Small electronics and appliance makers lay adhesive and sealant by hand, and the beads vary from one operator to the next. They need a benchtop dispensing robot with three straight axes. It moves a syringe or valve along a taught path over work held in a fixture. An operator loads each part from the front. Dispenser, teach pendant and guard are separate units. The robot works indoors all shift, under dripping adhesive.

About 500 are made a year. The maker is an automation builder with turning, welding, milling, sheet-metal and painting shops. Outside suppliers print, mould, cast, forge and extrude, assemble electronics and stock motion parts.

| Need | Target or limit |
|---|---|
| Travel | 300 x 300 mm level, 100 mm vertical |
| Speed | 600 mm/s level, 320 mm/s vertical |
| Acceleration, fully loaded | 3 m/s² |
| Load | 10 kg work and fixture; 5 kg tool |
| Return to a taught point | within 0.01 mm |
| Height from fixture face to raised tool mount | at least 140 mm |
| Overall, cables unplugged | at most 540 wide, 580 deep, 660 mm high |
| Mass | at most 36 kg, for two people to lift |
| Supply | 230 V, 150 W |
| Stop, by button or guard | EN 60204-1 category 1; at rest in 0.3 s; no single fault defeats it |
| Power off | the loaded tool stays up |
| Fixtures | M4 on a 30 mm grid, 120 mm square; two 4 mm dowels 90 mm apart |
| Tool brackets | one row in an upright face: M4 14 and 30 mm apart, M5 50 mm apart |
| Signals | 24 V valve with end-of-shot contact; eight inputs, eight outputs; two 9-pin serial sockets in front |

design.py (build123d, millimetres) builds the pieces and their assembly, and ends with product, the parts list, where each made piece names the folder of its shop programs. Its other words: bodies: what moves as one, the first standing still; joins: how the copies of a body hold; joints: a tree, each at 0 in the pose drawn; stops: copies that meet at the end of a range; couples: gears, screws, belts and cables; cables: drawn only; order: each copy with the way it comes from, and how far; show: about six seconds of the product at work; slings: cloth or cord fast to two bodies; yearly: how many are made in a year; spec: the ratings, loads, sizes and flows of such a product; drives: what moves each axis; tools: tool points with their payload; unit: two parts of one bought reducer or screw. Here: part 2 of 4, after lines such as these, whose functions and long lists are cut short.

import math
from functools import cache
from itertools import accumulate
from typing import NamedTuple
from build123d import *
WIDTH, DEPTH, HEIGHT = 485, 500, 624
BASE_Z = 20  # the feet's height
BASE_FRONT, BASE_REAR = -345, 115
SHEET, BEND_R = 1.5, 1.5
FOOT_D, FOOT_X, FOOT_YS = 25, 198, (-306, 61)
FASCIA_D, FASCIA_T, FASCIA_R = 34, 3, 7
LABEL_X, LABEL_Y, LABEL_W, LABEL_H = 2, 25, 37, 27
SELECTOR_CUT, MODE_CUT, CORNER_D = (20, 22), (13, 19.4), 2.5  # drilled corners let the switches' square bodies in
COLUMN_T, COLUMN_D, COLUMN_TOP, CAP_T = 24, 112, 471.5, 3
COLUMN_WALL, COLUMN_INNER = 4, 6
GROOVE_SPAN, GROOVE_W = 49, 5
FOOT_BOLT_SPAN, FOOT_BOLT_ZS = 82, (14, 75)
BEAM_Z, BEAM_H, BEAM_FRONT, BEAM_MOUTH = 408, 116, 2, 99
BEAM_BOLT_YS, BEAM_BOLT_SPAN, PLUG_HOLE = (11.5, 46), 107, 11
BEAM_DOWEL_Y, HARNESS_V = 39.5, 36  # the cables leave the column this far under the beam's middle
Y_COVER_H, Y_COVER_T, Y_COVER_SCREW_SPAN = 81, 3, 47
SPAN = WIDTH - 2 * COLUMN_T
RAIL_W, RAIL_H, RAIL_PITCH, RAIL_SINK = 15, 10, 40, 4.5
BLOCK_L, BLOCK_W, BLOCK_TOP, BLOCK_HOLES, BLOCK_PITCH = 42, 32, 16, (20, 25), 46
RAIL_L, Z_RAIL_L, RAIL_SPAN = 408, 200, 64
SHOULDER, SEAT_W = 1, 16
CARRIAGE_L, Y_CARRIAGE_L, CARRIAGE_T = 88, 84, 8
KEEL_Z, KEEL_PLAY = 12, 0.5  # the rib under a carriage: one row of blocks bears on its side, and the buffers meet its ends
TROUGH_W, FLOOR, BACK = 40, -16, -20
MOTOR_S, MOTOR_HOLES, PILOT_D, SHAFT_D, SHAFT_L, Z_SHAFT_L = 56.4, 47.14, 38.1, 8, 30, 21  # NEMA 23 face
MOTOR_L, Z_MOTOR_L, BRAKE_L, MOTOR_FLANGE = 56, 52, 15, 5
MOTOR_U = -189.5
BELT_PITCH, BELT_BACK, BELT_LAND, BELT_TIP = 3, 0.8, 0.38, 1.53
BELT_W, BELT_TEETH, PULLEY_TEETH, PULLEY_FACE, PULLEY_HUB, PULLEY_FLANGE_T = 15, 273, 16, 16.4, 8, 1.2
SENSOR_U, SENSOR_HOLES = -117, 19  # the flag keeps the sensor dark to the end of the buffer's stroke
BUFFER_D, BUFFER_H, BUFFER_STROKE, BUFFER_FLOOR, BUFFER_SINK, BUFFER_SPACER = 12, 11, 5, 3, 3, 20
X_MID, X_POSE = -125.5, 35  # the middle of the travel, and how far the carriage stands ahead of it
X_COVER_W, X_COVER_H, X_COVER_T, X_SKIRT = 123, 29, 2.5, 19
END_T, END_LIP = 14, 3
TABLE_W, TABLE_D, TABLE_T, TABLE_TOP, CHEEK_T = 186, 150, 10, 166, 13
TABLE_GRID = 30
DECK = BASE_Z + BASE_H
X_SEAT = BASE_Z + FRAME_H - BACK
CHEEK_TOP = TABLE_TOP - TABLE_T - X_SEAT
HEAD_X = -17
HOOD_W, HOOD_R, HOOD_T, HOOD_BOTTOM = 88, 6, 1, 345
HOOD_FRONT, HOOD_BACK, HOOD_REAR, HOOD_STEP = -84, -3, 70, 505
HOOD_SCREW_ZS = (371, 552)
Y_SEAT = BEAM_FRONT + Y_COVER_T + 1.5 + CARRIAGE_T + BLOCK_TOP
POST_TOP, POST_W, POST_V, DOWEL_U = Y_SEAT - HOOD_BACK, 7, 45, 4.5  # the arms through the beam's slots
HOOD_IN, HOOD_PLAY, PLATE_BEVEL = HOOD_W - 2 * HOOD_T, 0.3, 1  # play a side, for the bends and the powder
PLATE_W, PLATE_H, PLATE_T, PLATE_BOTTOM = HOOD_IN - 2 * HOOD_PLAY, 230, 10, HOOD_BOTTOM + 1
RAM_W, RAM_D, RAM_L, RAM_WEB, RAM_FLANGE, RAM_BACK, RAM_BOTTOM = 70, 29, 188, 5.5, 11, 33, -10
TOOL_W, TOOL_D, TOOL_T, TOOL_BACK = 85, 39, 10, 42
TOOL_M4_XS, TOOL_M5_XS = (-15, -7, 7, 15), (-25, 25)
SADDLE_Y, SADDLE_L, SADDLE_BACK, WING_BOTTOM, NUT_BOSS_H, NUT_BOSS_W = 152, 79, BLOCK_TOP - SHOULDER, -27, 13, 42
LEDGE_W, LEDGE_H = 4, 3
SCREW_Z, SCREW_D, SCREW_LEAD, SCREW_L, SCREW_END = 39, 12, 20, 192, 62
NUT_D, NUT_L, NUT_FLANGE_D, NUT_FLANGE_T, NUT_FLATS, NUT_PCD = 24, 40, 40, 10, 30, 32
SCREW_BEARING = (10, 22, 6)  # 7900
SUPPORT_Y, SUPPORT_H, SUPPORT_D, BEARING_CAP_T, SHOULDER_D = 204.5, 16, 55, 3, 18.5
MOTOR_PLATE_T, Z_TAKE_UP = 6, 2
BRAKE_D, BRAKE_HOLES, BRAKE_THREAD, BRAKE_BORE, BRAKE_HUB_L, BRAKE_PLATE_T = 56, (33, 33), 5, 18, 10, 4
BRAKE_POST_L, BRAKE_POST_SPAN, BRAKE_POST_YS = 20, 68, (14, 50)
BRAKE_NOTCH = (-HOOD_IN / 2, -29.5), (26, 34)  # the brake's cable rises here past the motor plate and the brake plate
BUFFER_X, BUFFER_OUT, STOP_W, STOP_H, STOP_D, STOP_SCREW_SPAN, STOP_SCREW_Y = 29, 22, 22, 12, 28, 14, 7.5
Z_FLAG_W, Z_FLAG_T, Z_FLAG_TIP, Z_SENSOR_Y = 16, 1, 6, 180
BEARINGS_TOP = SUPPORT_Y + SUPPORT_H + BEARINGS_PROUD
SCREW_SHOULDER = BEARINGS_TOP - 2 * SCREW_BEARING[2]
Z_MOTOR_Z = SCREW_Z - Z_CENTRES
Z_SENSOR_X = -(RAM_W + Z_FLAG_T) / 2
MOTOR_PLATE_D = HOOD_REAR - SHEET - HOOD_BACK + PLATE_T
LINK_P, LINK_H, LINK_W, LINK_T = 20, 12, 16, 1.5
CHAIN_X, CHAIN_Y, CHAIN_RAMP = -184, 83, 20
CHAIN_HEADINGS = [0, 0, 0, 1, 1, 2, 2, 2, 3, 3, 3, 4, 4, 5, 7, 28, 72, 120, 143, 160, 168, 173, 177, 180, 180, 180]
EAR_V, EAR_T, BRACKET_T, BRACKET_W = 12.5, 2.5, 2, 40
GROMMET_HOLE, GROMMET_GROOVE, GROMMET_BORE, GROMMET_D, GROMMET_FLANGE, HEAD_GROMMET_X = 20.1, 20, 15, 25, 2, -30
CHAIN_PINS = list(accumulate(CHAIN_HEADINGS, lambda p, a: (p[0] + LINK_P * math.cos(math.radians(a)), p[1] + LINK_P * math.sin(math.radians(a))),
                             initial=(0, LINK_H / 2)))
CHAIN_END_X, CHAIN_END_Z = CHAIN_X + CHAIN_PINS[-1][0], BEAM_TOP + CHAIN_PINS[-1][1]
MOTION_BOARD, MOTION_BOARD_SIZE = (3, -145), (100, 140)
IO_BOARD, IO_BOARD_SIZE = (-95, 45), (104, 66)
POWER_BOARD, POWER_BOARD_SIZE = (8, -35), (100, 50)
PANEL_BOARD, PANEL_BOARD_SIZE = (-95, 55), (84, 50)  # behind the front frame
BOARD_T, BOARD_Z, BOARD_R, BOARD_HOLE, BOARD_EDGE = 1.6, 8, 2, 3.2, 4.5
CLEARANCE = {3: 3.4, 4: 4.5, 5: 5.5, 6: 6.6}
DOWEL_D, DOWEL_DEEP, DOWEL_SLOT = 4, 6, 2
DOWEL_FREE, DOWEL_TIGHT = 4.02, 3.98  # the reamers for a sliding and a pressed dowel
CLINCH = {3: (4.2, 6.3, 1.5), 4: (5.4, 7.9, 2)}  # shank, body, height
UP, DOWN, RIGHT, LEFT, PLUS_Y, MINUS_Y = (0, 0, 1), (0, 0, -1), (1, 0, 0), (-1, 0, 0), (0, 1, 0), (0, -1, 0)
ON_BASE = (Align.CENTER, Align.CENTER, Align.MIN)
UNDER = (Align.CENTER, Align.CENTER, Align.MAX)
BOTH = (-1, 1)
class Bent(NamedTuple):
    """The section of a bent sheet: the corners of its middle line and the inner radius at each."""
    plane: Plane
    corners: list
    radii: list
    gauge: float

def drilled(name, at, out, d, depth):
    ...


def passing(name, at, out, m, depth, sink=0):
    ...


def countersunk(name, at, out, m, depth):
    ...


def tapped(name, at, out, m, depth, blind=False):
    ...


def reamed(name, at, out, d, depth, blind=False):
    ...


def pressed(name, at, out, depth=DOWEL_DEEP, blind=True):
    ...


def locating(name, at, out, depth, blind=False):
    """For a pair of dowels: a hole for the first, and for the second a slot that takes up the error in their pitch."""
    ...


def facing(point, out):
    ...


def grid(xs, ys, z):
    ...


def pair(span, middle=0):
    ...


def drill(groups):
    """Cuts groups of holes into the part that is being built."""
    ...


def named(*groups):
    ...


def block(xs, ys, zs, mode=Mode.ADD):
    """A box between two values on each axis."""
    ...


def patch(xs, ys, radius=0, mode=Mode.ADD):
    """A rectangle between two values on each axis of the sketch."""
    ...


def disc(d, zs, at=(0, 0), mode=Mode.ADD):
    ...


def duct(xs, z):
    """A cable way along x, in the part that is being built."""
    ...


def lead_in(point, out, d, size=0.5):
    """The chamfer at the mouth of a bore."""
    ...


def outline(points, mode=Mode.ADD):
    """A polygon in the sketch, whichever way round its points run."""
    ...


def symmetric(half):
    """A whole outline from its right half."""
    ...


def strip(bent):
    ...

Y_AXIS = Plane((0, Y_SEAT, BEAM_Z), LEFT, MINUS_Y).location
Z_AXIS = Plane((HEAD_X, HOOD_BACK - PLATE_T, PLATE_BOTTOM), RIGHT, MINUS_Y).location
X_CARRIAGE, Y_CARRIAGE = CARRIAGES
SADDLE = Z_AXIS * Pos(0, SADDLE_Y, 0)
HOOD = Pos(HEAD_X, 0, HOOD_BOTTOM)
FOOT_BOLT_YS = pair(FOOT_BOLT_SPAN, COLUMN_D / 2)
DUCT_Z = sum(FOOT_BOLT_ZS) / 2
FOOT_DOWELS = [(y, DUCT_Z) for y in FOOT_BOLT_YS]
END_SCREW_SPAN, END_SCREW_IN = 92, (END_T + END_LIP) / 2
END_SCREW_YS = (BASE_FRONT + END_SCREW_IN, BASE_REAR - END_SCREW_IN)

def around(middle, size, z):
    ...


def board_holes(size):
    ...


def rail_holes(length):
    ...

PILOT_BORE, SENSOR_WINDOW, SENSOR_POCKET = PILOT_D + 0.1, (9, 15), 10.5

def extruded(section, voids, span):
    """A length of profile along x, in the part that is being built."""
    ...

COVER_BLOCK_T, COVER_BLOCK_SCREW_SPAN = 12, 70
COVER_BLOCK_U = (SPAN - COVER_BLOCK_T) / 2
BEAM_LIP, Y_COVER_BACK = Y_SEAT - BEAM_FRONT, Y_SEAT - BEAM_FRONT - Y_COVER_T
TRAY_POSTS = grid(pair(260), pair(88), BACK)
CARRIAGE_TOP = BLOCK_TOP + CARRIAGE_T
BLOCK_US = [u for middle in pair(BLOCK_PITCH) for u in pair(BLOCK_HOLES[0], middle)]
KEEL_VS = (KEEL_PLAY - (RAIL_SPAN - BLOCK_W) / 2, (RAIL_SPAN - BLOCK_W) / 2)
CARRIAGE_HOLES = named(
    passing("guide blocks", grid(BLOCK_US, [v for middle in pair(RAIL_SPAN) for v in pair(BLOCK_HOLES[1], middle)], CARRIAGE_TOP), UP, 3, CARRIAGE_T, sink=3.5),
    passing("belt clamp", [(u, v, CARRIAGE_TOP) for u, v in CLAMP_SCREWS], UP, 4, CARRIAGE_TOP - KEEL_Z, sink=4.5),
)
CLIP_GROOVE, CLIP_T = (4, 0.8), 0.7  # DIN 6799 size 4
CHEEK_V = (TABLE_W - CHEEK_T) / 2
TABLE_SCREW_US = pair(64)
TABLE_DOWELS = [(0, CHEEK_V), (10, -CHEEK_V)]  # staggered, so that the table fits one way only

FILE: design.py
TABLE_OFFSET = (TABLE_D - CARRIAGE_L) / 2  # the table's front edge is flush with the carriage
TABLE = X_CARRIAGE * Pos(-TABLE_OFFSET, 0, CHEEK_TOP)
TABLE_HOLES = named(
    passing("carriage", grid([u + TABLE_OFFSET for u in TABLE_SCREW_US], pair(2 * CHEEK_V), TABLE_T), UP, 5, TABLE_T, sink=5.5),
    *locating("dowels", [(u + TABLE_OFFSET, v, TABLE_T) for u, v in TABLE_DOWELS], UP, TABLE_T),
    reamed("fixture's dowels", grid([0], pair(3 * TABLE_GRID), TABLE_T), UP, DOWEL_FREE, DOWEL_DEEP, blind=True),
    tapped("fixture grid", grid(*[[k * TABLE_GRID for k in range(-2, 3)]] * 2, TABLE_T), UP, 4, TABLE_T),
)


def make_table():
    with BuildPart() as table:
        with BuildSketch():
            RectangleRounded(TABLE_D, TABLE_W, 1)
        extrude(amount=TABLE_T)
        drill(TABLE_HOLES)
    return table.part


X_COVER_SCREW_SPAN, END_SEAT = 60, X_COVER_H - X_COVER_T
BUFFER_Z = (KEEL_Z + CARRIAGE_TOP) / 2
ENDS = [Pos(0, BASE_FRONT, DECK), Pos(0, BASE_REAR, DECK) * Rot(0, 0, 180)]
END_HOLES = named(
    passing("bed", grid(pair(END_SCREW_SPAN), [END_SCREW_IN], END_SEAT), UP, 4, END_SEAT, sink=5),
    tapped("cover", grid(pair(X_COVER_SCREW_SPAN), [END_SCREW_IN], END_SEAT), UP, 3, 8, blind=True),
    tapped("buffer", [(0, END_T, X_SEAT + BUFFER_Z - DECK)], PLUS_Y, 3, BUFFER_SINK + 8, blind=True)._replace(head=BUFFER_D + 4, sink=BUFFER_SINK),
)


def make_x_end_piece():
    with BuildPart() as end:
        with BuildSketch(Plane.XZ) as seat:
            patch(pair(X_COVER_W), (0, X_COVER_H - X_SKIRT - 1))
            patch(pair(X_COVER_W - 2 * X_COVER_T - 0.6), (0, END_SEAT))
            fillet(seat.vertices().group_by(Axis.Y)[1].sort_by(Axis.X)[1:3], 2.1)
        extrude(amount=-END_T)
        block(pair(X_COVER_W), (0, END_LIP), (0, X_COVER_H))
        drill(END_HOLES)
    return end.part


X_COVER_L = BASE_REAR - BASE_FRONT - 2 * END_LIP - 0.6
X_COVER = Pos(0, (BASE_FRONT + BASE_REAR) / 2, DECK + X_COVER_H) * Rot(0, 0, 90)
X_COVER_SECTION = symmetric([
    (X_COVER_W / 2 - 0.6, 0), (X_COVER_W / 2, -0.6), (X_COVER_W / 2, -X_SKIRT), (X_COVER_W / 2 - X_COVER_T, -X_SKIRT), (X_COVER_W / 2 - X_COVER_T, -X_COVER_T)])
X_COVER_HOLES = named(countersunk("end pieces", grid(pair(END_SCREW_YS[1] - END_SCREW_YS[0]), pair(X_COVER_SCREW_SPAN), 0), UP, 3, X_COVER_T))


def make_x_cover():
    with BuildPart() as cover:
        extruded(X_COVER_SECTION, [], pair(X_COVER_L))
        drill(X_COVER_HOLES)
    return cover.part


# Bridge

COLUMN_L = COLUMN_TOP - CAP_T - BASE_Z
GROOVE_YS = pair(GROOVE_SPAN, COLUMN_D / 2)
CAP_SCREW_X, WEB_T, COLUMN_EDGE = 15, 7, 1
BEAM_BOLTS = [(y, z - BASE_Z) for y in BEAM_BOLT_YS for z in pair(BEAM_BOLT_SPAN, BEAM_Z)]
FOOT_BOLTS = [(y, z) for y in FOOT_BOLT_YS for z in FOOT_BOLT_ZS]
CABLE_SLOTS = (DUCT_Z, BEAM_Z - BASE_Z - HARNESS_V)


def column_section(side):
    """Outline and chambers of the column's profile. Its inner face lies on x = 0 and has two T-slots for M4 nuts."""
    e, lip, room, back, out = COLUMN_EDGE, 2, 5.5, 8.5, COLUMN_T - COLUMN_WALL
    slot = [(0, GROOVE_W / 2), (lip, GROOVE_W / 2), (lip, 4.2), (room, 4.2)]
    slot += [(x, -y) for x, y in reversed(slot)]
    rim = [(0, e), (e, 0), (COLUMN_T - e, 0), (COLUMN_T, e), (COLUMN_T, COLUMN_D - e), (COLUMN_T - e, COLUMN_D), (e, COLUMN_D), (0, COLUMN_D - e)]
    rim += [(x, mid + y) for mid in reversed(GROOVE_YS) for x, y in slot]
    web = lambda mid, way: [(COLUMN_INNER, mid + way * (WEB_T / 2 + 3)), (back, mid + way * WEB_T / 2), (out, mid + way * WEB_T / 2)]
    chambers = [
        [(out, COLUMN_WALL), (COLUMN_INNER, COLUMN_WALL), *web(GROOVE_YS[0], -1)],
        [*reversed(web(GROOVE_YS[0], 1)), *web(GROOVE_YS[1], -1)],
        [(out, COLUMN_D - COLUMN_WALL), (COLUMN_INNER, COLUMN_D - COLUMN_WALL), *web(GROOVE_YS[1], 1)]]
    rim, *chambers = [[(side * x, y) for x, y in ring] for ring in (rim, *chambers)]
    return rim, chambers


def column_holes(side):
    out = (side, 0, 0)
    return named(
        drilled("plugs", [(side * COLUMN_T, y, z) for y, z in FOOT_BOLTS + BEAM_BOLTS], out, PLUG_HOLE, COLUMN_WALL),
        passing("frame", [(side * COLUMN_INNER, y, z) for y, z in FOOT_BOLTS], out, 6, COLUMN_INNER),
        passing("beam", [(side * COLUMN_INNER, y, z) for y, z in BEAM_BOLTS], out, 5, COLUMN_INNER),
        tapped("cap", grid([side * CAP_SCREW_X], GROOVE_YS, COLUMN_L), UP, 3, 9, blind=True),
        *locating("frame's dowels", [(0, y, z) for y, z in FOOT_DOWELS], (-side, 0, 0), COLUMN_INNER),
        *locating("beam's dowels", [(0, BEAM_DOWEL_Y, z - BASE_Z) for z in pair(BEAM_BOLT_SPAN, BEAM_Z)], (-side, 0, 0), COLUMN_INNER + 1),
    )


def column(side):
    rim, chambers = column_section(side)
    with BuildPart() as profile:
        with BuildSketch():
            outline(rim)
            for chamber in chambers:
                outline(chamber, Mode.SUBTRACT)
        extrude(amount=COLUMN_L)
        drill(column_holes(side))
    return profile.part


def make_right_column():
    return column(1)


def make_left_column():
    with BuildPart() as left:
        add(column(-1))
        for z in CABLE_SLOTS:
            duct((-COLUMN_INNER - 1, 0), z)
    return left.part


CAPS = [Pos(side * (SPAN + COLUMN_T) / 2, COLUMN_D / 2, COLUMN_TOP - CAP_T) * Rot(0, 0, 90 - 90 * side) for side in BOTH]
CAP_HOLES = named(countersunk("column", grid([CAP_SCREW_X - COLUMN_T / 2], pair(GROOVE_SPAN), CAP_T), UP, 3, CAP_T))


def make_column_cap():
    with BuildPart() as cap:
        with BuildSketch() as blank:
            Rectangle(COLUMN_T, COLUMN_D)
            chamfer(blank.vertices(), COLUMN_EDGE)
        extrude(amount=CAP_T)
        drill(CAP_HOLES)
    return cap.part


COVER_BLOCKS = [Y_AXIS * Rot(0, 0, turn) * Pos(COVER_BLOCK_U, 0, 0) for turn in (0, 180)]
COVER_BLOCK_HOLES = named(
    passing("beam", grid([0], pair(COVER_BLOCK_SCREW_SPAN), Y_COVER_BACK), UP, 4, Y_COVER_BACK - SHOULDER, sink=6.5),
    tapped("cover", grid([0], pair(Y_COVER_SCREW_SPAN), Y_COVER_BACK), UP, 3, 8, blind=True),
    tapped("buffer", [(-COVER_BLOCK_T / 2, 0, BUFFER_Z)], LEFT, 3, 8, blind=True),
)


def make_cover_block():
    with BuildPart() as post:
        block(pair(COVER_BLOCK_T), pair(Y_COVER_H + 3), (SHOULDER, Y_COVER_BACK))
        drill(COVER_BLOCK_HOLES)
    return post.part


Y_COVER = Y_AXIS * Pos(0, 0, Y_COVER_BACK)
Y_COVER_HOLES = named(passing("cover blocks", grid(pair(2 * COVER_BLOCK_U), pair(Y_COVER_SCREW_SPAN), Y_COVER_T), UP, 3, Y_COVER_T))


def make_y_cover():
    with BuildPart() as cover:
        with BuildSketch():
            RectangleRounded(SPAN - 0.6, Y_COVER_H, 0.5)
        extrude(amount=Y_COVER_T)
        drill(Y_COVER_HOLES)
    return cover.part


Y_CARRIAGE_HOLES = CARRIAGE_HOLES | named(
    tapped("back plate", grid(pair(BLOCK_PITCH), pair(2 * POST_V), POST_TOP), UP, 4, 12, blind=True),
    pressed("dowels", grid([DOWEL_U], pair(2 * POST_V), POST_TOP), UP),
)


def make_y_carriage():  # three posts pass through each of the beam's slots
    with BuildPart() as carriage:
        block(pair(Y_CARRIAGE_L), pair(2 * POST_V + POST_W), (BLOCK_TOP, CARRIAGE_TOP))
        block(pair(Y_CARRIAGE_L), KEEL_VS, (KEEL_Z, BLOCK_TOP))
        for v in pair(2 * POST_V):
            for u, length in ((-BLOCK_PITCH / 2, 12), (0, 16), (BLOCK_PITCH / 2, 12)):
                block(pair(length, u), pair(POST_W, v), (CARRIAGE_TOP, POST_TOP))
        drill(Y_CARRIAGE_HOLES)
    return carriage.part


TRAY, TRAY_POST_L = Pos(0, 0, BEAM_Z), COLUMN_D - SHEET - Y_SEAT + BACK
TRAY_Z = (BEAM_H - SHEET) / 2
TRAY_BENT = Bent(Plane.YZ, [(Y_SEAT - BACK + 0.3, TRAY_Z), (COLUMN_D - SHEET / 2, TRAY_Z), (COLUMN_D - SHEET / 2, -TRAY_Z), (Y_SEAT - BACK + 0.3, -TRAY_Z)],
                 [BEND_R] * 2, SHEET)
EAR_US = (4, 14)
TRAY_HOLES = named(
    passing("posts", [(u, COLUMN_D, v) for u, v, _ in TRAY_POSTS], PLUS_Y, 4, SHEET),
    drilled("clinch nuts", grid([CHAIN_X + u for u in EAR_US], [CHAIN_Y + EAR_V], BEAM_H / 2 - SHEET), DOWN, CLINCH[3][0], SHEET),
    drilled("grommet", [(CHAIN_X - GROMMET_D / 2, CHAIN_Y, BEAM_H / 2)], UP, GROMMET_HOLE, SHEET),
)


def make_chain_tray():  # it closes the beam's back, and the chain lies on it
    with BuildPart() as tray:
        extrude(strip(TRAY_BENT), amount=SPAN / 2 - 0.4, both=True)
        drill(TRAY_HOLES)
    return tray.part


# Head

Z_RAIL_YS = [y + Z_RAIL_L / 2 for y in rail_holes(Z_RAIL_L)]
Z_SEAT = ((-RAIL_W / 2, SEAT_W - RAIL_W / 2), (-10, Z_RAIL_L + 3), 4.2)
POST_YS = pair(2 * POST_V, BEAM_Z - PLATE_BOTTOM)
SUPPORT_SCREWS = [(x, SUPPORT_Y + SUPPORT_H / 2) for x in pair(42)]
MOTOR_PLATE_SCREW_XS, FLOOR_SCREW_XS = pair(50), pair(24)
BACK_PLATE_HOLES = named(
    tapped("rail", grid([0], Z_RAIL_YS, -SHOULDER), UP, 3, PLATE_T - SHOULDER),
    passing("carriage", grid(pair(BLOCK_PITCH), POST_YS, 0), UP, 4, PLATE_T, sink=4.5),
    passing("screw support", [(x, y, -PLATE_T) for x, y in SUPPORT_SCREWS], DOWN, 5, PLATE_T, sink=5.5),
    tapped("stops", grid([x for middle in pair(2 * BUFFER_X) for x in pair(STOP_SCREW_SPAN, middle)], [STOP_SCREW_Y], 0), UP, 4, PLATE_T),
    *locating("dowels", grid([-DOWEL_U], POST_YS, -PLATE_T), DOWN, 5, blind=True),
    tapped("sensor", grid([Z_SENSOR_X], pair(SENSOR_HOLES, Z_SENSOR_Y), 0), UP, 3, PLATE_T),
    drilled("sensor's socket", [(Z_SENSOR_X, Z_SENSOR_Y, 0)], UP, 10, PLATE_T),
    tapped("motor plate", [(x, PLATE_H, -PLATE_T / 2) for x in MOTOR_PLATE_SCREW_XS], PLUS_Y, 4, 11.5, blind=True),
    tapped("hood floor", grid(FLOOR_SCREW_XS, [0], -PLATE_T / 2), MINUS_Y, 3, 7, blind=True),
    *[tapped(name, [(side * PLATE_W / 2, z - PLATE_BOTTOM, -PLATE_T / 2) for z in HOOD_SCREW_ZS], (side, 0, 0), 3, 7, blind=True)
      for side, name in ((-1, "hood, left"), (1, "hood, right"))],
)


def make_back_plate():
    with BuildPart() as plate:
        block(pair(PLATE_W), (0, PLATE_H), (-PLATE_T, 0))
        chamfer(plate.edges().filter_by(Axis.Y).group_by(Axis.Z)[-1], PLATE_BEVEL)  # the hood's lead-in
        with BuildSketch():
            patch(*Z_SEAT)
        extrude(amount=-SHOULDER, mode=Mode.SUBTRACT)
        drill(BACK_PLATE_HOLES)
    return plate.part


SADDLE_FRONT, NUT_BOSS_TOP = SADDLE_BACK + CARRIAGE_T, SCREW_Z + NUT_PCD / 2
RAM_SCREW_XS = pair(RAM_W - RAM_FLANGE)
RAM_SCREWS = [(x, y) for x in RAM_SCREW_XS for y in pair(32)]
NUT_SCREWS = [(x, z) for x in pair(NUT_PCD / math.sqrt(2)) for z in pair(NUT_PCD / math.sqrt(2), SCREW_Z)]
FLAG_SCREW_YS, FLAG_SCREW_Z = pair(10, Z_SENSOR_Y - SADDLE_Y), 25
SADDLE_HOLES = named(
    passing("guide blocks", grid(pair(BLOCK_HOLES[1]), BLOCK_US, SADDLE_FRONT), UP, 3, CARRIAGE_T, sink=3.5),
    tapped("ram", [(x, y, RAM_BACK) for x, y in RAM_SCREWS], UP, 4, 12, blind=True),
    pressed("dowels", grid(RAM_SCREW_XS, [0], RAM_BACK), UP),
    tapped("ball nut", [(x, NUT_BOSS_H / 2, z) for x, z in NUT_SCREWS], PLUS_Y, 4, NUT_BOSS_H),
    tapped("flag", [(-RAM_W / 2, y, FLAG_SCREW_Z) for y in FLAG_SCREW_YS], LEFT, 3, 7, blind=True),
)
NUT_BORE = NUT_D + 0.1


def make_saddle():
    rib_in, pad = RAM_W / 2 - RAM_FLANGE, BLOCK_W / 2 + 1
    with BuildPart() as saddle:
        with BuildSketch(Plane.XY.offset(SADDLE_BACK)) as plan:
            patch(pair(RAM_W), (WING_BOTTOM, SADDLE_L / 2))
            patch(pair(2 * pad), pair(SADDLE_L))
            fillet([v for v in plan.vertices() if abs(v.X) < rib_in and abs(v.Y - WING_BOTTOM) < 0.1], 5.5)
        extrude(amount=RAM_BACK - SADDLE_BACK)
        with BuildSketch(Plane.XY.offset(SADDLE_FRONT)):
            for side in BOTH:
                patch(pair(2 * rib_in), (side * NUT_BOSS_H / 2, side * SADDLE_L), 5.5)
        extrude(amount=RAM_BACK - SADDLE_FRONT, mode=Mode.SUBTRACT)
        block(pair(NUT_BOSS_W), pair(NUT_BOSS_H), (RAM_BACK, NUT_BOSS_TOP))
        block((BLOCK_W / 2, BLOCK_W / 2 + LEDGE_W), (WING_BOTTOM, SADDLE_L / 2), (SADDLE_BACK - LEDGE_H, SADDLE_BACK))  # the guide blocks bear on this ledge
        with Locations(facing((0, 0, SCREW_Z), PLUS_Y)):
            Cylinder(NUT_BORE / 2, NUT_BOSS_H, mode=Mode.SUBTRACT)
        lead_in((0, NUT_BOSS_H / 2, SCREW_Z), PLUS_Y, NUT_BORE)
        drill(SADDLE_HOLES)
    return saddle.part


Z_FLAG = SADDLE * Plane((-RAM_W / 2, Z_SENSOR_Y - SADDLE_Y, FLAG_SCREW_Z), MINUS_Y, LEFT).location
Z_FLAG_HOLES = named(passing("saddle", grid(pair(10), [0], Z_FLAG_T), UP, 3, Z_FLAG_T))


def make_z_flag():
    with BuildPart() as flag:
        with BuildSketch() as blank:
            Rectangle(20, 10)
            patch(pair(Z_FLAG_W), (Z_FLAG_TIP - FLAG_SCREW_Z, 0))
            fillet(blank.vertices(), 1)
        extrude(amount=Z_FLAG_T)
        drill(Z_FLAG_HOLES)
    return flag.part


RAM = Z_AXIS * Pos(0, RAM_BOTTOM, RAM_BACK) * Rot(0, 0, 90)
RAM_SECTION = symmetric([
    (RAM_W / 2 - 0.6, RAM_D), (RAM_W / 2, RAM_D - 0.6), (RAM_W / 2, 0), (RAM_W / 2 - RAM_FLANGE, 0), (RAM_W / 2 - RAM_FLANGE, RAM_D - RAM_WEB - 1),
    (RAM_W / 2 - RAM_FLANGE - 1, RAM_D - RAM_WEB)])
TOOL_SCREW_Z, TOOL_DOWEL_Z = 56, 46.5
RAM_HOLES = named(
    passing("saddle", [(SADDLE_Y + y - RAM_BOTTOM, x, RAM_D) for x, y in RAM_SCREWS], UP, 4, RAM_D, sink=4.5),
    tapped("tool plate", grid([0], RAM_SCREW_XS, TOOL_SCREW_Z - RAM_BACK), LEFT, 5, 13.5, blind=True),
    pressed("dowels", grid([0], RAM_SCREW_XS, TOOL_DOWEL_Z - RAM_BACK), LEFT),
    *locating("saddle's dowels", grid([SADDLE_Y - RAM_BOTTOM], RAM_SCREW_XS, 0), DOWN, 5, blind=True),
)


def make_ram():
    with BuildPart() as ram:
        extruded(RAM_SECTION, [], (0, RAM_L))
        drill(RAM_HOLES)
    return ram.part


def level(y):
    """A place in the head at that height on the back plate, with z up and -y toward the front."""
    return Z_AXIS * Pos(0, y, 0) * Rot(-90, 0, 0)


TOOL = level(RAM_BOTTOM - TOOL_T)
TOOL_FRONT = TOOL_BACK + TOOL_D
TOOL_HOLES = named(
    passing("ram", grid(RAM_SCREW_XS, [-TOOL_SCREW_Z], 0), DOWN, 5, TOOL_T, sink=5.5),
    *locating("dowels", grid(RAM_SCREW_XS, [-TOOL_DOWEL_Z], 0), DOWN, TOOL_T),
    tapped("tool, M4", grid(TOOL_M4_XS, [-TOOL_FRONT], TOOL_T / 2), MINUS_Y, 4, 10, blind=True),
    tapped("tool, M5", grid(TOOL_M5_XS, [-TOOL_FRONT], TOOL_T / 2), MINUS_Y, 5, 10, blind=True),
)


def make_tool_plate():
    with BuildPart() as plate:
        with BuildSketch():
            patch(pair(TOOL_W), (-TOOL_FRONT, -TOOL_BACK), 3)
        extrude(amount=TOOL_T)
        drill(TOOL_HOLES)
    return plate.part


SUPPORT = level(SUPPORT_Y)
CAP_SCREWS = (26, 24)
SUPPORT_HOLES = named(
    tapped("bearing cap", around((0, -SCREW_Z), CAP_SCREWS, SUPPORT_H), UP, 3, 9, blind=True),
    tapped("buffer", [(BUFFER_X, -BUFFER_OUT, 0)], DOWN, 3, 8, blind=True),
    tapped("back plate", [(x, 0, y - SUPPORT_Y) for x, y in SUPPORT_SCREWS], PLUS_Y, 5, 13, blind=True),
)


def make_screw_support():
    with BuildPart() as support:
        with BuildSketch() as plan:
            outline(symmetric([(RAM_W / 2, 0), (RAM_W / 2, 27 - SUPPORT_D), (18, -SUPPORT_D)]))
            fillet(plan.vertices().filter_by_position(Axis.Y, -SUPPORT_D, -1), 3)
        extrude(amount=SUPPORT_H)
        disc(SHOULDER_D, (0, SUPPORT_H), (0, -SCREW_Z), Mode.SUBTRACT)
        disc(SCREW_BEARING[1], (SCREW_SHOULDER - SUPPORT_Y, SUPPORT_H), (0, -SCREW_Z), Mode.SUBTRACT)
        lead_in((0, -SCREW_Z, SUPPORT_H), UP, SCREW_BEARING[1])
        drill(SUPPORT_HOLES)
    return support.part


def on_screw(y):
    return level(y) * Pos(0, -SCREW_Z, 0)


BEARING_CAP = on_screw(BEARINGS_TOP)
BEARING_CAP_HOLES = named(passing("support", around((0, 0), CAP_SCREWS, BEARING_CAP_T), UP, 3, BEARING_CAP_T))


def make_bearing_cap():
    with BuildPart() as cap:
        with BuildSketch():
            RectangleRounded(CAP_SCREWS[0] + 9, CAP_SCREWS[1] + 9, 4.5)
            Circle(SHOULDER_D / 2, mode=Mode.SUBTRACT)
        extrude(amount=BEARING_CAP_T)
        drill(BEARING_CAP_HOLES)
    return cap.part


Z_STOP_PLACES = [level(0) * Pos(x, 0, 0) for x in pair(2 * BUFFER_X)]
Z_STOP_HOLES = named(
    tapped("buffer", [(0, -BUFFER_OUT, STOP_H)], UP, 3, 8, blind=True),
    passing("back plate", grid(pair(STOP_SCREW_SPAN), [-STOP_D], STOP_SCREW_Y), MINUS_Y, 4, STOP_D),
)


def make_z_stop():  # one under each wing of the saddle: together they take the loaded ram's fall
    with BuildPart() as stop:
        with BuildSketch():
            patch(pair(STOP_W), (-STOP_D, 0), 0.5)
        extrude(amount=STOP_H)
        drill(Z_STOP_HOLES)
    return stop.part


MOTOR_PLATE, Z_MOTOR = level(PLATE_H), level(PLATE_H) * Pos(0, -Z_MOTOR_Z, 0)
Z_MOTOR_SCREWS = around((0, -Z_MOTOR_Z), (MOTOR_HOLES, MOTOR_HOLES), MOTOR_PLATE_T)
BRACKET_SCREW_XS, BRACKET_SCREW_Z = pair(20, 6), PLATE_BOTTOM + PLATE_H + MOTOR_PLATE_T / 2
MOTOR_PLATE_HOLES = named(
    passing("back plate", grid(MOTOR_PLATE_SCREW_XS, [PLATE_T / 2], MOTOR_PLATE_T), UP, 4, MOTOR_PLATE_T),
    tapped("chain bracket", grid(BRACKET_SCREW_XS, [MOTOR_PLATE_D], MOTOR_PLATE_T / 2), PLUS_Y, 3, 8, blind=True),
    tapped("brake posts", grid(pair(BRAKE_POST_SPAN), BRAKE_POST_YS, MOTOR_PLATE_T), UP, 4, MOTOR_PLATE_T),
)


def make_motor_plate():  # the motor slides in slots to tension the belt
    with BuildPart() as plate:
        with BuildSketch():
            patch(pair(HOOD_IN - 8), (0, MOTOR_PLATE_D), 2)
            patch(*BRAKE_NOTCH, 3, Mode.SUBTRACT)
            with Locations((0, -Z_MOTOR_Z)):
                SlotCenterToCenter(2 * Z_TAKE_UP, PILOT_BORE, rotation=90, mode=Mode.SUBTRACT)
            with Locations(*[p[:2] for p in Z_MOTOR_SCREWS]):
                SlotCenterToCenter(2 * Z_TAKE_UP, CLEARANCE[4], rotation=90, mode=Mode.SUBTRACT)
        extrude(amount=MOTOR_PLATE_T)
        drill(MOTOR_PLATE_HOLES)
    return plate.part


BRAKE_PLATE_Y = PLATE_H + MOTOR_PLATE_T + BRAKE_POST_L
BRAKE_PLATE, Z_BRAKE = level(BRAKE_PLATE_Y), on_screw(BRAKE_PLATE_Y + BRAKE_PLATE_T)
BRAKE_PLATE_HOLES = named(
    passing("posts", grid(pair(BRAKE_POST_SPAN), BRAKE_POST_YS, BRAKE_PLATE_T), UP, 4, BRAKE_PLATE_T),
    passing("brake", around((0, -SCREW_Z), BRAKE_HOLES, 0), DOWN, 3, BRAKE_PLATE_T),
)


def make_brake_plate():  # it carries the brake over the belt, on the screw's end, so that the ram is held without the belt
    with BuildPart() as plate:
        with BuildSketch():
            patch(pair(HOOD_IN - 8), (-SCREW_Z - BRAKE_D / 2, BRAKE_POST_YS[1] + 6), 4)
            patch(*BRAKE_NOTCH, 3, Mode.SUBTRACT)
            with Locations((0, -SCREW_Z)):
                Circle(BRAKE_BORE / 2, mode=Mode.SUBTRACT)
        extrude(amount=BRAKE_PLATE_T)
        drill(BRAKE_PLATE_HOLES)
    return plate.part


HOOD_H, HOOD_X = HEIGHT - HOOD_BOTTOM, (HOOD_W - HOOD_T) / 2
HOOD_BENT = Bent(Plane.XY, [(HOOD_X, HOOD_REAR), *symmetric([(HOOD_X, HOOD_FRONT + HOOD_T / 2)]), (-HOOD_X, HOOD_BACK)], [HOOD_R - HOOD_T] * 2, HOOD_T)
HOOD_HOLES = named(*[
    passing(name, [(side * HOOD_W / 2, HOOD_BACK - PLATE_T / 2, z - HOOD_BOTTOM) for z in HOOD_SCREW_ZS], (side, 0, 0), 3, HOOD_T)
    for side, name in ((-1, "left"), (1, "right"))])

def make_hood():
    with BuildPart() as hood:
        extrude(strip(HOOD_BENT), amount=HOOD_H, dir=UP)
        with BuildSketch(Plane.YZ):
            patch((HOOD_BACK, 2 * HOOD_REAR), (-10, HOOD_STEP - HOOD_BOTTOM), 0.5)
        extrude(amount=HOOD_W, both=True, mode=Mode.SUBTRACT)
        drill(HOOD_HOLES)
    return hood.part


def make_hood_top():  # TIG welded into the hood and ground flush
    with BuildPart() as top:
        with BuildSketch() as blank:
            patch(pair(HOOD_IN), (HOOD_FRONT + HOOD_T, HOOD_REAR))
            fillet(blank.vertices().group_by(Axis.Y)[0], HOOD_R - HOOD_T)
        extrude(amount=-HOOD_T)
    return top.part


HOOD_CHEEK = HOOD * Plane((-HOOD_W / 2, 0, 0), PLUS_Y, RIGHT).location


def make_hood_cheek():  # a second long leg would strike the brake's punch, so the left one is welded on and ground flush
    with BuildPart() as cheek:
        with BuildSketch():
            patch((HOOD_BACK, HOOD_REAR), (HOOD_STEP - HOOD_BOTTOM, HOOD_H))
        extrude(amount=HOOD_T)
    return cheek.part


HOOD_FLOOR, RAM_GAP = level(-HOOD_T), 2
HOOD_FLOOR_HOLES = named(passing("back plate", grid(FLOOR_SCREW_XS, [PLATE_T / 2], 0), DOWN, 3, HOOD_T))


def make_hood_floor():  # it reaches into the ram's channel and keeps fingers off the saddle and the screw
    with BuildPart() as floor:
        with BuildSketch() as blank:
            patch(pair(HOOD_IN - 0.8), (PLATE_T, RAM_GAP - RAM_BACK))
            patch(pair(RAM_W - 2 * (RAM_FLANGE + RAM_GAP)), (0, RAM_GAP + RAM_WEB - RAM_BACK - RAM_D))
            fillet(blank.vertices(), 1)
        extrude(amount=HOOD_T)
        drill(HOOD_FLOOR_HOLES)
    return floor.part


HEAD_COVER_Z = HOOD_STEP - HOOD_BOTTOM + SHEET / 2
HEAD_COVER_BENT = Bent(Plane.YZ, [(HOOD_REAR - SHEET / 2, HOOD_H - HOOD_T - 0.4), (HOOD_REAR - SHEET / 2, HEAD_COVER_Z), (HOOD_BACK + 0.4, HEAD_COVER_Z)],
                       [BEND_R], SHEET)
HEAD_COVER_HOLES = named(
    passing("motor plate", grid(BRACKET_SCREW_XS, [HOOD_REAR], BRACKET_SCREW_Z - HOOD_BOTTOM), PLUS_Y, 3, SHEET),
    drilled("grommet", [(HEAD_GROMMET_X, HOOD_REAR, round(CHAIN_END_Z) - HOOD_BOTTOM)], PLUS_Y, GROMMET_HOLE, SHEET),
)


def make_head_cover():  # it closes the overhang behind and below
    with BuildPart() as cover:
        extrude(strip(HEAD_COVER_BENT), amount=HOOD_IN / 2 - 0.4, both=True)
        drill(HEAD_COVER_HOLES)
    return cover.part


SHELF_Z = CHAIN_END_Z - LINK_H / 2 - HOOD_BOTTOM
BRACKET_Y = HOOD_REAR + BRACKET_T / 2
BRACKET_BENT = Bent(Plane.YZ, [(BRACKET_Y, BRACKET_SCREW_Z - HOOD_BOTTOM + 6), (BRACKET_Y, SHELF_Z - BRACKET_T / 2),
                               (CHAIN_Y + EAR_V + 6, SHELF_Z - BRACKET_T / 2)], [BRACKET_T], BRACKET_T)
BRACKET_HOLES = named(
    passing("motor plate", grid(BRACKET_SCREW_XS, [HOOD_REAR + BRACKET_T], BRACKET_SCREW_Z - HOOD_BOTTOM), PLUS_Y, 3, BRACKET_T),
    drilled("clinch nuts", grid([CHAIN_END_X - HEAD_X + u for u in EAR_US], [CHAIN_Y + EAR_V], SHELF_Z - BRACKET_T), DOWN, CLINCH[3][0], BRACKET_T),
)


def make_chain_bracket():
    with BuildPart() as bracket:
        extrude(Pos(sum(BRACKET_SCREW_XS) / 2, 0, 0) * strip(BRACKET_BENT), amount=BRACKET_W / 2, both=True)
        drill(BRACKET_HOLES)
    return bracket.part


# Circuit boards

def bare_board(size):
    with BuildPart() as board:
        with BuildSketch():
            RectangleRounded(*size, BOARD_R)
            with GridLocations(*board_holes(size), 2, 2):
                Circle(BOARD_HOLE / 2, mode=Mode.SUBTRACT)
        extrude(amount=BOARD_T)
    return board.part


def make_motion_board():
    return bare_board(MOTION_BOARD_SIZE)


def make_io_board():
    return bare_board(IO_BOARD_SIZE)


def make_power_board():
    return bare_board(POWER_BOARD_SIZE)


def make_panel_board():
    return bare_board(PANEL_BOARD_SIZE)


# Bought parts: fasteners

CAP_HEADS = {3: (5.5, 2.5), 4: (7, 3), 5: (8.5, 4), 6: (10, 5)}  # ISO 4762: diameter, key
BUTTON_HEADS = {3: (5.7, 1.65, 2), 4: (7.6, 2.2, 2.5)}  # ISO 7380: diameter, height, key
NUTS = {3: (5.5, 2.4), 4: (7, 3.2)}  # ISO 4032: across flats, height


def hexagon(flats, zs, mode=Mode.ADD):
    with BuildSketch(Plane.XY.offset(zs[0])) as section:
        RegularPolygon(flats / 2, 6, major_radius=False)
    extrude(section.sketch, amount=zs[1] - zs[0], mode=mode)


def turned(profile):
    """A body of revolution about z from its (radius, z) corners, in the part that is being built."""
    with BuildSketch(Plane.XZ) as half:
        outline(profile)
    revolve(half.sketch, Axis.Z)


@cache
def make_screw(standard, d, length):
    shank = [(0, -length), (0.39 * d, -length), (d / 2, 0.12 * d - length)]
    with BuildPart() as screw:
        if standard == "ISO4762":
            head, key = CAP_HEADS[d]
            turned([*shank, (d / 2, 0), (head / 2, 0), (head / 2, 0.9 * d), (head / 2 - 0.1 * d, d), (0, d)])
            hexagon(key, (0.45 * d, d), Mode.SUBTRACT)
        elif standard == "ISO10642":
            turned([*shank, (d / 2, -0.62 * d), (1.12 * d, 0), (0, 0)])
            hexagon(BUTTON_HEADS[d][2], (-0.44 * d, 0), Mode.SUBTRACT)
        elif standard == "ISO4026":
            turned([*shank, (d / 2, 0), (0, 0)])
            hexagon(d / 2, (-0.5 * d, 0), Mode.SUBTRACT)
        elif standard == "TAPPING":
            turned([(0, -length), (0.4, -length), (d / 2, 0.8 * d - length), (d / 2, 0), (3.7, 0), (3.7, 1.9), (2.45, 3.2), (0, 3.2)])
            for turn in (0, 90):
                with Locations((0, 0, 3.2)):
                    Box(4, 0.9, 2, rotation=(0, 0, turn), align=UNDER, mode=Mode.SUBTRACT)
        else:
            head, height, key = BUTTON_HEADS[d]
            with BuildSketch(Plane.XZ):
                with BuildLine():
                    Polyline((0.6 * key, height), (0, height), *shank, (d / 2, 0), (head / 2, 0), (head / 2, 0.15 * height))
                    RadiusArc((head / 2, 0.15 * height), (0.6 * key, height), -0.55 * head)
                make_face()
            revolve(axis=Axis.Z)
            hexagon(key, (0.4 * height, height), Mode.SUBTRACT)
    return screw.part


def make_nut(d, flats=None, height=None):
    flats, height = (flats, height) if flats else NUTS[d]
    with BuildPart() as nut:
        hexagon(flats, (0, height))
        disc(d, (0, height), mode=Mode.SUBTRACT)
    return nut.part


def make_nyloc():  # ISO 10511 M4
    with BuildPart() as nut:
        add(make_nut(4))
        turned([(2, NUTS[4][1]), (3.3, NUTS[4][1]), (2.8, 5), (2, 5)])
    return nut.part


def make_ring(bore, outside, height):
    with BuildPart() as ring:
        disc(outside, (0, height))
        disc(bore, (0, height), mode=Mode.SUBTRACT)
    return ring.part


def make_pin(d, length):
    with BuildPart() as pin:
        disc(d, (0, length))
        chamfer(pin.edges().filter_by(GeomType.CIRCLE), 0.1 * d)
    return pin.part


def make_clinch_nut(d):
    shank, body, height = CLINCH[d]
    with BuildPart() as nut:
        turned([(d / 2, -0.9), (shank / 2, -0.9), (shank / 2, 0), (body / 2, 0), (body / 2, height), (d / 2, height)])
    return nut.part


def make_e_clip():
    with BuildPart() as clip:
        disc(9, (0, CLIP_T))
        disc(CLIP_GROOVE[0], (0, CLIP_T), mode=Mode.SUBTRACT)
        block((0, 5), pair(3.3), (0, CLIP_T), Mode.SUBTRACT)
    return clip.part


POST_STUD, POST_THREAD = 6, {3: 6, 4: 9}


def make_post(d, length):  # hexagon standoff, male and female
    with BuildPart() as post:
        hexagon(NUTS[d][0], (0, length))
        disc(d, (-POST_STUD, 0))
        disc(d, (length - POST_THREAD[d], length), mode=Mode.SUBTRACT)
    return post.part


FOOT_STUD, STUD_PLATE = 18, 1.5


def make_foot_stud():
    with BuildPart() as stud:
        disc(FOOT_D - 2, (0, STUD_PLATE))
        disc(6, (-FOOT_STUD, 0))
    return stud.part


def make_foot():
    r = FOOT_D / 2
    with BuildPart() as rubber:
        turned([(0, STUD_PLATE), (r - 1, STUD_PLATE), (r - 1, 0), (r, 0), (0.94 * r, BASE_Z), (0, BASE_Z)])
        fillet(rubber.edges().sort_by(Axis.Z)[-1], 0.12 * r)
    return rubber.part


def make_buffer():  # its screw's head lies in the hollow, under the end of the stroke
    r, bore = BUFFER_D / 2, 3.2
    with BuildPart() as damper:
        with BuildSketch(Plane.XZ):
            with BuildLine():
                Polyline((r - 0.8, BUFFER_H), (bore, BUFFER_H), (bore, BUFFER_FLOOR), (1.6, BUFFER_FLOOR), (1.6, 0), (r - 0.8, 0))
                ThreePointArc((r - 0.8, 0), (r, BUFFER_H / 2), (r - 0.8, BUFFER_H))
            make_face()
        revolve(axis=Axis.Z)
    return damper.part


def make_grommet():
    with BuildPart() as grommet:
        disc(GROMMET_D, (0, GROMMET_FLANGE))
        disc(GROMMET_D, (-SHEET - GROMMET_FLANGE, -SHEET))
        fillet(grommet.edges().filter_by(GeomType.CIRCLE), 0.4 * GROMMET_FLANGE)
        disc(GROMMET_GROOVE, (-SHEET, 0))
        disc(GROMMET_BORE, pair(GROMMET_D), mode=Mode.SUBTRACT)
    return grommet.part


def make_hole_plug():
    r, barb = PLUG_HOLE / 2, COLUMN_WALL + 0.05
    with BuildPart() as plug:
        turned([(0, 0), (r - 0.8, 0), (r - 0.8, -barb - 1.2), (r - 0.2, -barb - 1.2), (r + 0.35, -barb), (r, -barb), (r, 0), (r + 1, 0), (r + 1, 0.4),
                (r + 0.3, 0.8), (0, 0.8)])
        for turn in (0, 90):
            with Locations((0, 0, -0.3)):
                Box(2 * PLUG_HOLE, 3, 2 * barb, rotation=(0, 0, turn), align=UNDER, mode=Mode.SUBTRACT)
    return plug.part


# Bought parts: guides and drives

def rail_section(play):
    w, waist = RAIL_W / 2 + play, 6.3 + play
    return symmetric([(w, 0), (w, 4.5), (waist, 5.4), (waist, 7.1), (w, 8), (w, RAIL_H + play)])


def make_rail(length):
    with BuildPart() as rail:
        extruded(rail_section(0), [], pair(length))
        with Locations(*grid(rail_holes(length), [0], RAIL_H)):
            CounterBoreHole(3.5 / 2, 3, RAIL_SINK, RAIL_H)
    return rail.part


BLOCK_GAP, BLOCK_STEEL, BLOCK_THREAD = 4, 26.7, 4


def make_guide_block():
    with BuildPart() as carriage:
        block(pair(BLOCK_STEEL), pair(BLOCK_W), (BLOCK_GAP, BLOCK_TOP))
        block(pair(BLOCK_L), pair(BLOCK_W - 0.6), (BLOCK_GAP, BLOCK_TOP - 0.5))  # end caps with wipers
        with BuildSketch(Plane.YZ):
            outline(rail_section(0.03))
        extrude(amount=BLOCK_L, both=True, mode=Mode.SUBTRACT)
        with Locations(*around((0, 0), BLOCK_HOLES, BLOCK_TOP)):
            Hole(1.5, BLOCK_THREAD + 0.5)
    return carriage.part


LEAD_BLOCK, LEAD_FROM_END, SHAFT_INSIDE, SHAFT_FLAT = (8, 16, 12), 9, 12, (3.5, 18)


def keyed_socket(xs, ys, zs):
    """The socket on a motor or sensor with the lead's plug in it, and the rib of its key"""
    block(xs, ys, zs)
    block((xs[0] - 0.8, xs[0]), pair(2, sum(ys) / 2), zs)


def make_stepper(length, hole):
    holes, side = around((0, 0), (MOTOR_HOLES, MOTOR_HOLES), 0), (-MOTOR_S / 2 - LEAD_BLOCK[0], 0)
    with BuildPart() as motor:
        with BuildSketch() as square:
            Rectangle(MOTOR_S, MOTOR_S)
            fillet(square.vertices(), 4)
            with Locations(*holes):
                Circle(hole / 2, mode=Mode.SUBTRACT)
        extrude(amount=-MOTOR_FLANGE)
        with BuildSketch(Plane.XY.offset(-MOTOR_FLANGE)):
            Rectangle(MOTOR_S, MOTOR_S)
            with GridLocations(MOTOR_S, MOTOR_S, 2, 2):
                RectangleRounded(19, 19, 4.8, mode=Mode.SUBTRACT)
        extrude(amount=MOTOR_FLANGE - length)
        disc(PILOT_D, (0, 1.6))
        keyed_socket(side, pair(LEAD_BLOCK[1]), pair(LEAD_BLOCK[2], LEAD_FROM_END - length))

        disc(SHAFT_D + 0.06, (-SHAFT_INSIDE, 1.6), mode=Mode.SUBTRACT)
    return motor.part


def shaft_flat(zs):
    block((SHAFT_FLAT[0], SHAFT_D), pair(SHAFT_D), zs, Mode.SUBTRACT)


def make_motor_shaft(length):
    with BuildPart() as shaft:
        disc(SHAFT_D, (-SHAFT_INSIDE, length))
        chamfer(shaft.edges().sort_by(Axis.Z)[-1], 0.4)
        shaft_flat((length - SHAFT_FLAT[1], length))
    return shaft.part


HUB_D, SET_SCREW_L = 16, 4
BELT_PHASE = (X_POSE + BELT_PITCH / 2 - MOTOR_U) % BELT_PITCH  # a tooth lies in each groove of the clamp
BELT_TOOTH = symmetric([(-0.95, BELT_LAND), (-0.8, 1.1), (-0.35, BELT_TIP)])


def make_pulley(teeth, face, hub, phase=0, flanges=True):
    pitch_r = teeth * BELT_PITCH / math.tau
    top = hub + face + 2 * PULLEY_FLANGE_T
    with BuildPart() as pulley:
        with BuildSketch(Plane.XY.offset(hub)):
            Circle(pitch_r - BELT_LAND)
            with PolarLocations(pitch_r, teeth, start_angle=math.degrees(phase / pitch_r)):
                SlotOverall(2 * BELT_TIP + 0.3, 2, mode=Mode.SUBTRACT)
        extrude(amount=top - hub)
        disc(HUB_D, (0, hub))
        if flanges:
            for z in (hub, top - PULLEY_FLANGE_T):
                disc(round(2 * pitch_r + 3), (z, z + PULLEY_FLANGE_T))
        disc(SHAFT_D, (0, top), mode=Mode.SUBTRACT)
        with Locations(*[facing((0, 0, hub / 2), way) for way in (RIGHT, PLUS_Y)]):
            Cylinder(1.5, HUB_D, align=ON_BASE, mode=Mode.SUBTRACT)
    return pulley.part


def set_screws(pulley, hub):
    """One on the shaft's flat, and one a quarter turn on."""
    return [pulley * facing((SHAFT_FLAT[0] + SET_SCREW_L, 0, hub / 2), RIGHT), pulley * facing((0, SHAFT_D / 2 + SET_SCREW_L, hub / 2), PLUS_Y)]


def make_z_brake():
    with BuildPart() as brake:
        disc(BRAKE_D, (0, BRAKE_L))
        keyed_socket((-MOTOR_S / 2 - LEAD_BLOCK[0], 0), pair(12), pair(10, BRAKE_L / 2))
        disc(BRAKE_BORE, (0, BRAKE_L), mode=Mode.SUBTRACT)
        with Locations(*around((0, 0), BRAKE_HOLES, 0)):
            Cylinder(1.5, BRAKE_THREAD + 1, align=ON_BASE, mode=Mode.SUBTRACT)
    return brake.part


def make_brake_hub():  # the brake's friction disc, which isn't drawn, rides on it
    with BuildPart() as hub:
        disc(HUB_D, (0, BRAKE_HUB_L))
        disc(SHAFT_D, (0, BRAKE_HUB_L), mode=Mode.SUBTRACT)
        with Locations(*[facing((0, 0, BRAKE_HUB_L / 2), way) for way in (RIGHT, PLUS_Y)]):
            Cylinder(1.5, HUB_D, align=ON_BASE, mode=Mode.SUBTRACT)
    return hub.part


def make_belt(teeth, width, r1, r2, centres, phase=0):
    """Round a wheel at the origin and another at x = centres, with its lower run along x."""
    tilt = 2 * math.atan((r2 - r1) / centres)
    runs = list(accumulate([centres, r2 * (math.pi + tilt), centres]))

    def point(s, depth):
        s %= teeth * BELT_PITCH
        if s < runs[0]:
            return s, depth - r1
        if s < runs[1]:
            centre, r, angle, back = (centres, r2 - r1), r2, (s - runs[0]) / r2, 0
        else:
            centre, r, angle, back = (0, 0), r1, math.pi + tilt + max(s - runs[2], 0) / r1, max(runs[2] - s, 0)
        return centre[0] + (r - depth) * math.sin(angle) + back * math.cos(tilt), centre[1] - (r - depth) * math.cos(angle) + back * math.sin(tilt)

    with BuildPart() as belt:
        with BuildSketch():
            with BuildLine():
                for start, end, wheel_end in ((0, runs[0], runs[1]), (runs[1], runs[2], teeth * BELT_PITCH)):
                    Line(point(start, -BELT_BACK), point(end, -BELT_BACK))
                    ThreePointArc(*[point(s, -BELT_BACK) for s in (end, (end + wheel_end) / 2, wheel_end)])
            make_face()
            outline([point(phase + k * BELT_PITCH + s, depth) for k in range(teeth) for s, depth in BELT_TOOTH], Mode.SUBTRACT)
        extrude(amount=width / 2, both=True)
    return belt.part


def race_d(bearing):
    return round(bearing[0] + 0.315 * (bearing[1] - bearing[0]), 1)


def make_outer_ring(bearing):
    r, shield, out, width = race_d(bearing) / 2 + 0.05, bearing[1] / 2 - 1.2, bearing[1] / 2, bearing[2]
    with BuildPart() as ring:
        turned([(r, 0.3), (shield, 0.3), (shield, 0), (out, 0), (out, width), (shield, width), (shield, width - 0.3), (r, width - 0.3)])
    return ring.part


def make_inner_ring(bearing):
    return make_ring(bearing[0], race_d(bearing), bearing[2])


Z_PULLEY_Y = PLATE_H + 1.8
JOURNAL_L = Z_PULLEY_Y - SCREW_SHOULDER
LOCK_NUT_H, NUT_Y = 9, SADDLE_Y + NUT_BOSS_H / 2


def make_ball_screw():
    with BuildPart() as screw:
        disc(SCREW_D, (-SCREW_L, 0))
        disc(SCREW_BEARING[0], (0, JOURNAL_L))
        disc(SHAFT_D, (0, SCREW_END))
        chamfer([screw.edges().sort_by(Axis.Z)[k] for k in (0, -1)], 0.4)
        shaft_flat((JOURNAL_L + 1, SCREW_END))
    return screw.part


def make_ball_nut():
    with BuildPart() as nut:
        with BuildSketch():
            Circle(NUT_FLANGE_D / 2)
            Rectangle(NUT_FLANGE_D, NUT_FLATS, mode=Mode.INTERSECT)
            with PolarLocations(NUT_PCD / 2, 4, start_angle=45):
                Circle(CLEARANCE[4] / 2, mode=Mode.SUBTRACT)
        extrude(amount=NUT_FLANGE_T)
        disc(NUT_D, (NUT_FLANGE_T - NUT_L, 0))
        disc(SCREW_D, pair(2 * NUT_L), mode=Mode.SUBTRACT)
    return nut.part


def make_lock_nut():
    with BuildPart() as nut:
        disc(race_d(SCREW_BEARING), (0, LOCK_NUT_H))
        hexagon(14, (BEARING_CAP_T + 1, LOCK_NUT_H))
        disc(SCREW_BEARING[0], (0, LOCK_NUT_H), mode=Mode.SUBTRACT)
    return nut.part


SENSOR_EAR, SENSOR_SOCKET = 2, 12


def make_home_sensor():
    with BuildPart() as sensor:
        with BuildSketch():
            RectangleRounded(SENSOR_HOLES + 6, 13.4, 2)
            with GridLocations(SENSOR_HOLES, 0, 2, 1):
                Circle(1.6, mode=Mode.SUBTRACT)
        extrude(amount=SENSOR_EAR)
        block(pair(6), pair(13.4), (0, 11.5))
        block(pair(6), pair(5), (4, 11.5), Mode.SUBTRACT)
        keyed_socket(pair(4.5), pair(7), (-SENSOR_SOCKET, 0))
    return sensor.part


def chain_side(height):
    """The line at that height over the chain's pins."""
    headings = [math.radians(a) for a in (CHAIN_HEADINGS[0], *CHAIN_HEADINGS, CHAIN_HEADINGS[-1])]
    mitres = [((a + b) / 2, height / math.cos((b - a) / 2)) for a, b in zip(headings, headings[1:])]
    return [(x - reach * math.sin(a), z + reach * math.cos(a)) for (x, z), (a, reach) in zip(CHAIN_PINS, mitres)]


def make_cable_chain():
    half, inner = LINK_H / 2, LINK_H / 2 - LINK_T
    end_x, end_z = CHAIN_PINS[-1]
    with BuildPart() as chain:
        with BuildSketch(Plane.XZ):
            outline([(-CHAIN_RAMP, GROMMET_FLANGE), (0, GROMMET_FLANGE), *chain_side(-half), *reversed(chain_side(half))])
        extrude(amount=LINK_W / 2, both=True)
        with BuildSketch(Plane.XZ):
            outline([(2 * LINK_T - CHAIN_RAMP, GROMMET_FLANGE), (2 * LINK_T - CHAIN_RAMP, 0), (0, 0), *chain_side(-inner), *reversed(chain_side(inner))])
            for pin, heading in zip(CHAIN_PINS[1:-1], CHAIN_HEADINGS[1:]):  # the gaps between the links' cross bars
                with Locations(pin):
                    Rectangle(2.5, 2 * LINK_H, rotation=heading)
        extrude(amount=LINK_W / 2 - LINK_T, both=True, mode=Mode.SUBTRACT)
        for side in BOTH:
            with BuildSketch(Plane.XZ.offset(side * LINK_W / 2)):
                with Locations(*CHAIN_PINS[1:-1]):
                    Circle(2)
            extrude(amount=0.3, both=True, mode=Mode.SUBTRACT)
        for x, z in ((0, 0), (end_x, end_z - half)):  # the end links' ears
            with BuildSketch(Plane.XY.offset(z)):
                patch((x, x + sum(EAR_US)), (LINK_W / 2, EAR_V + 4))
                with Locations(*[(x + u, EAR_V) for u in EAR_US]):
                    Circle(1.6, mode=Mode.SUBTRACT)
            extrude(amount=EAR_T)
    return chain.part


# Bought parts: controls and sockets

BUTTON_DEPTH, SWITCH_DEPTH, BUTTON_TRAVEL, RING_H = 28, 22, 2, 4
START_BEZEL, PURGE_BEZEL, BEZEL_WALL = (18, 24, 8), (21, 26, 8), 2.5
STOP_HEAD, STOP_RISE, STOP_PLATE, STOP_TRAVEL = (30, 9), 19, (43, 1.5), 4
STEM_D, LAMP_DEPTH = 8, 16


def barrel(top):
    """The M16 x 1 barrel of a panel switch with its contact block and the bore of its plunger."""
    disc(16, (-14, top))
    block(pair(11), pair(11), (-BUTTON_DEPTH, -14))
    disc(STEM_D + 0.1, (-10, top + 1), mode=Mode.SUBTRACT)


def make_button(bezel):
    w, h, rise = bezel
    with BuildPart() as button:
        with BuildSketch():
            RectangleRounded(w, h, 1)
        extrude(amount=rise)
        block(pair(w - 2 * BEZEL_WALL), pair(h - 2 * BEZEL_WALL), (rise - 3 - BUTTON_TRAVEL, rise), Mode.SUBTRACT)
        barrel(rise - 3 - BUTTON_TRAVEL)
    return button.part


def make_button_cap(bezel):
    w, h, rise = bezel
    with BuildPart() as cap:
        block(pair(w - 2 * BEZEL_WALL - 0.4), pair(h - 2 * BEZEL_WALL - 0.4), (rise - 3, rise + 1.5))
        fillet(cap.edges().group_by(Axis.Z)[-1], 0.8)
        disc(STEM_D, (BUTTON_TRAVEL - 10, rise))
    return cap.part


def make_stop_body():
    collar = STOP_RISE - STOP_HEAD[1] - STOP_TRAVEL
    with BuildPart() as body:
        disc(20, (STOP_PLATE[1], collar))
        barrel(collar)
    return body.part


def make_stop_head():
    with BuildPart() as head:
        disc(STOP_HEAD[0], (STOP_RISE - STOP_HEAD[1], STOP_RISE))
        fillet(head.edges().sort_by(Axis.Z)[-1], 4)
        disc(STEM_D, (STOP_TRAVEL - 10, STOP_RISE - 1))
    return head.part


def make_snap_switch(cut, bezel, windows):
    """A bezel with a body that snaps into its cut-out, and the pockets of its rocker or wheels."""
    w, h = [side - 0.3 for side in cut]
    with BuildPart() as switch:
        with BuildSketch():
            RectangleRounded(*bezel, 0.8)
        extrude(amount=2)
        block(pair(w), pair(h), (-SWITCH_DEPTH, 0))
        with BuildSketch(Plane.YZ):
            for side in BOTH:
                outline([(side * h / 2, -FASCIA_T), (side * (h / 2 + 0.7), -FASCIA_T), (side * h / 2, -FASCIA_T - 4)])
        extrude(amount=3, both=True)
        with BuildSketch(Plane.YZ):  # the catches stand free on thin arms
            for side in BOTH:
                patch((side * (h / 2 - 1.8), side * (h / 2 - 0.8)), (-14, -1))
        extrude(amount=w, both=True, mode=Mode.SUBTRACT)
        for x, size in windows:
            block(pair(size[0], x), pair(size[1]), (-3, 2), Mode.SUBTRACT)
    return switch.part


MODE_BEZEL, ROCKER, SELECTOR_BEZEL, DIGIT_XS, DIGIT = (15, 21), (10, 15), (23.5, 25), pair(9), (5, 7)


def make_rocker():
    w, h = ROCKER
    with BuildPart() as rocker:
        with BuildSketch(Plane.YZ):
            outline([(-h / 2, -3), (h / 2, -3), (h / 2, 2.3), (0, 2.8), (-h / 2, 5)])
        extrude(amount=w / 2, both=True)
    return rocker.part


def make_selector():
    with BuildPart() as selector:
        add(make_snap_switch(SELECTOR_CUT, SELECTOR_BEZEL, [(x, DIGIT) for x in DIGIT_XS]))
        for x in DIGIT_XS:
            block(pair(DIGIT[0], x), pair(DIGIT[1]), (-3, 1))
            for y in pair(16):  # the keys that step each digit up and down
                block(pair(6, x), pair(3.5, y), (2, 3.5))
    return selector.part


def make_lamp():
    with BuildPart() as lamp:
        turned([(0, -LAMP_DEPTH), (3, -LAMP_DEPTH), (3, 0), (4, 0), (4, 1), (2.5, 2), (1.5, 2), (1.5, 2.5), (0, 3)])
    return lamp.part


def make_label():
    with BuildPart() as label:
        with BuildSketch():
            RectangleRounded(LABEL_W, LABEL_H, 1.5)
        extrude(amount=0.2)
    return label.part


DSUB_FLANGE, DSUB_BACK, JACK_STUD = 0.8, 9, 8


def d_shape(width, height, mode=Mode.ADD):
    w, h = width / 2, height / 2
    with BuildSketch(mode=Mode.PRIVATE) as shell:
        outline([(-w, h), (w, h), (w - 0.19 * height, -h), (0.19 * height - w, -h)])
        fillet(shell.vertices(), 2)
    add(shell.sketch, mode=mode)
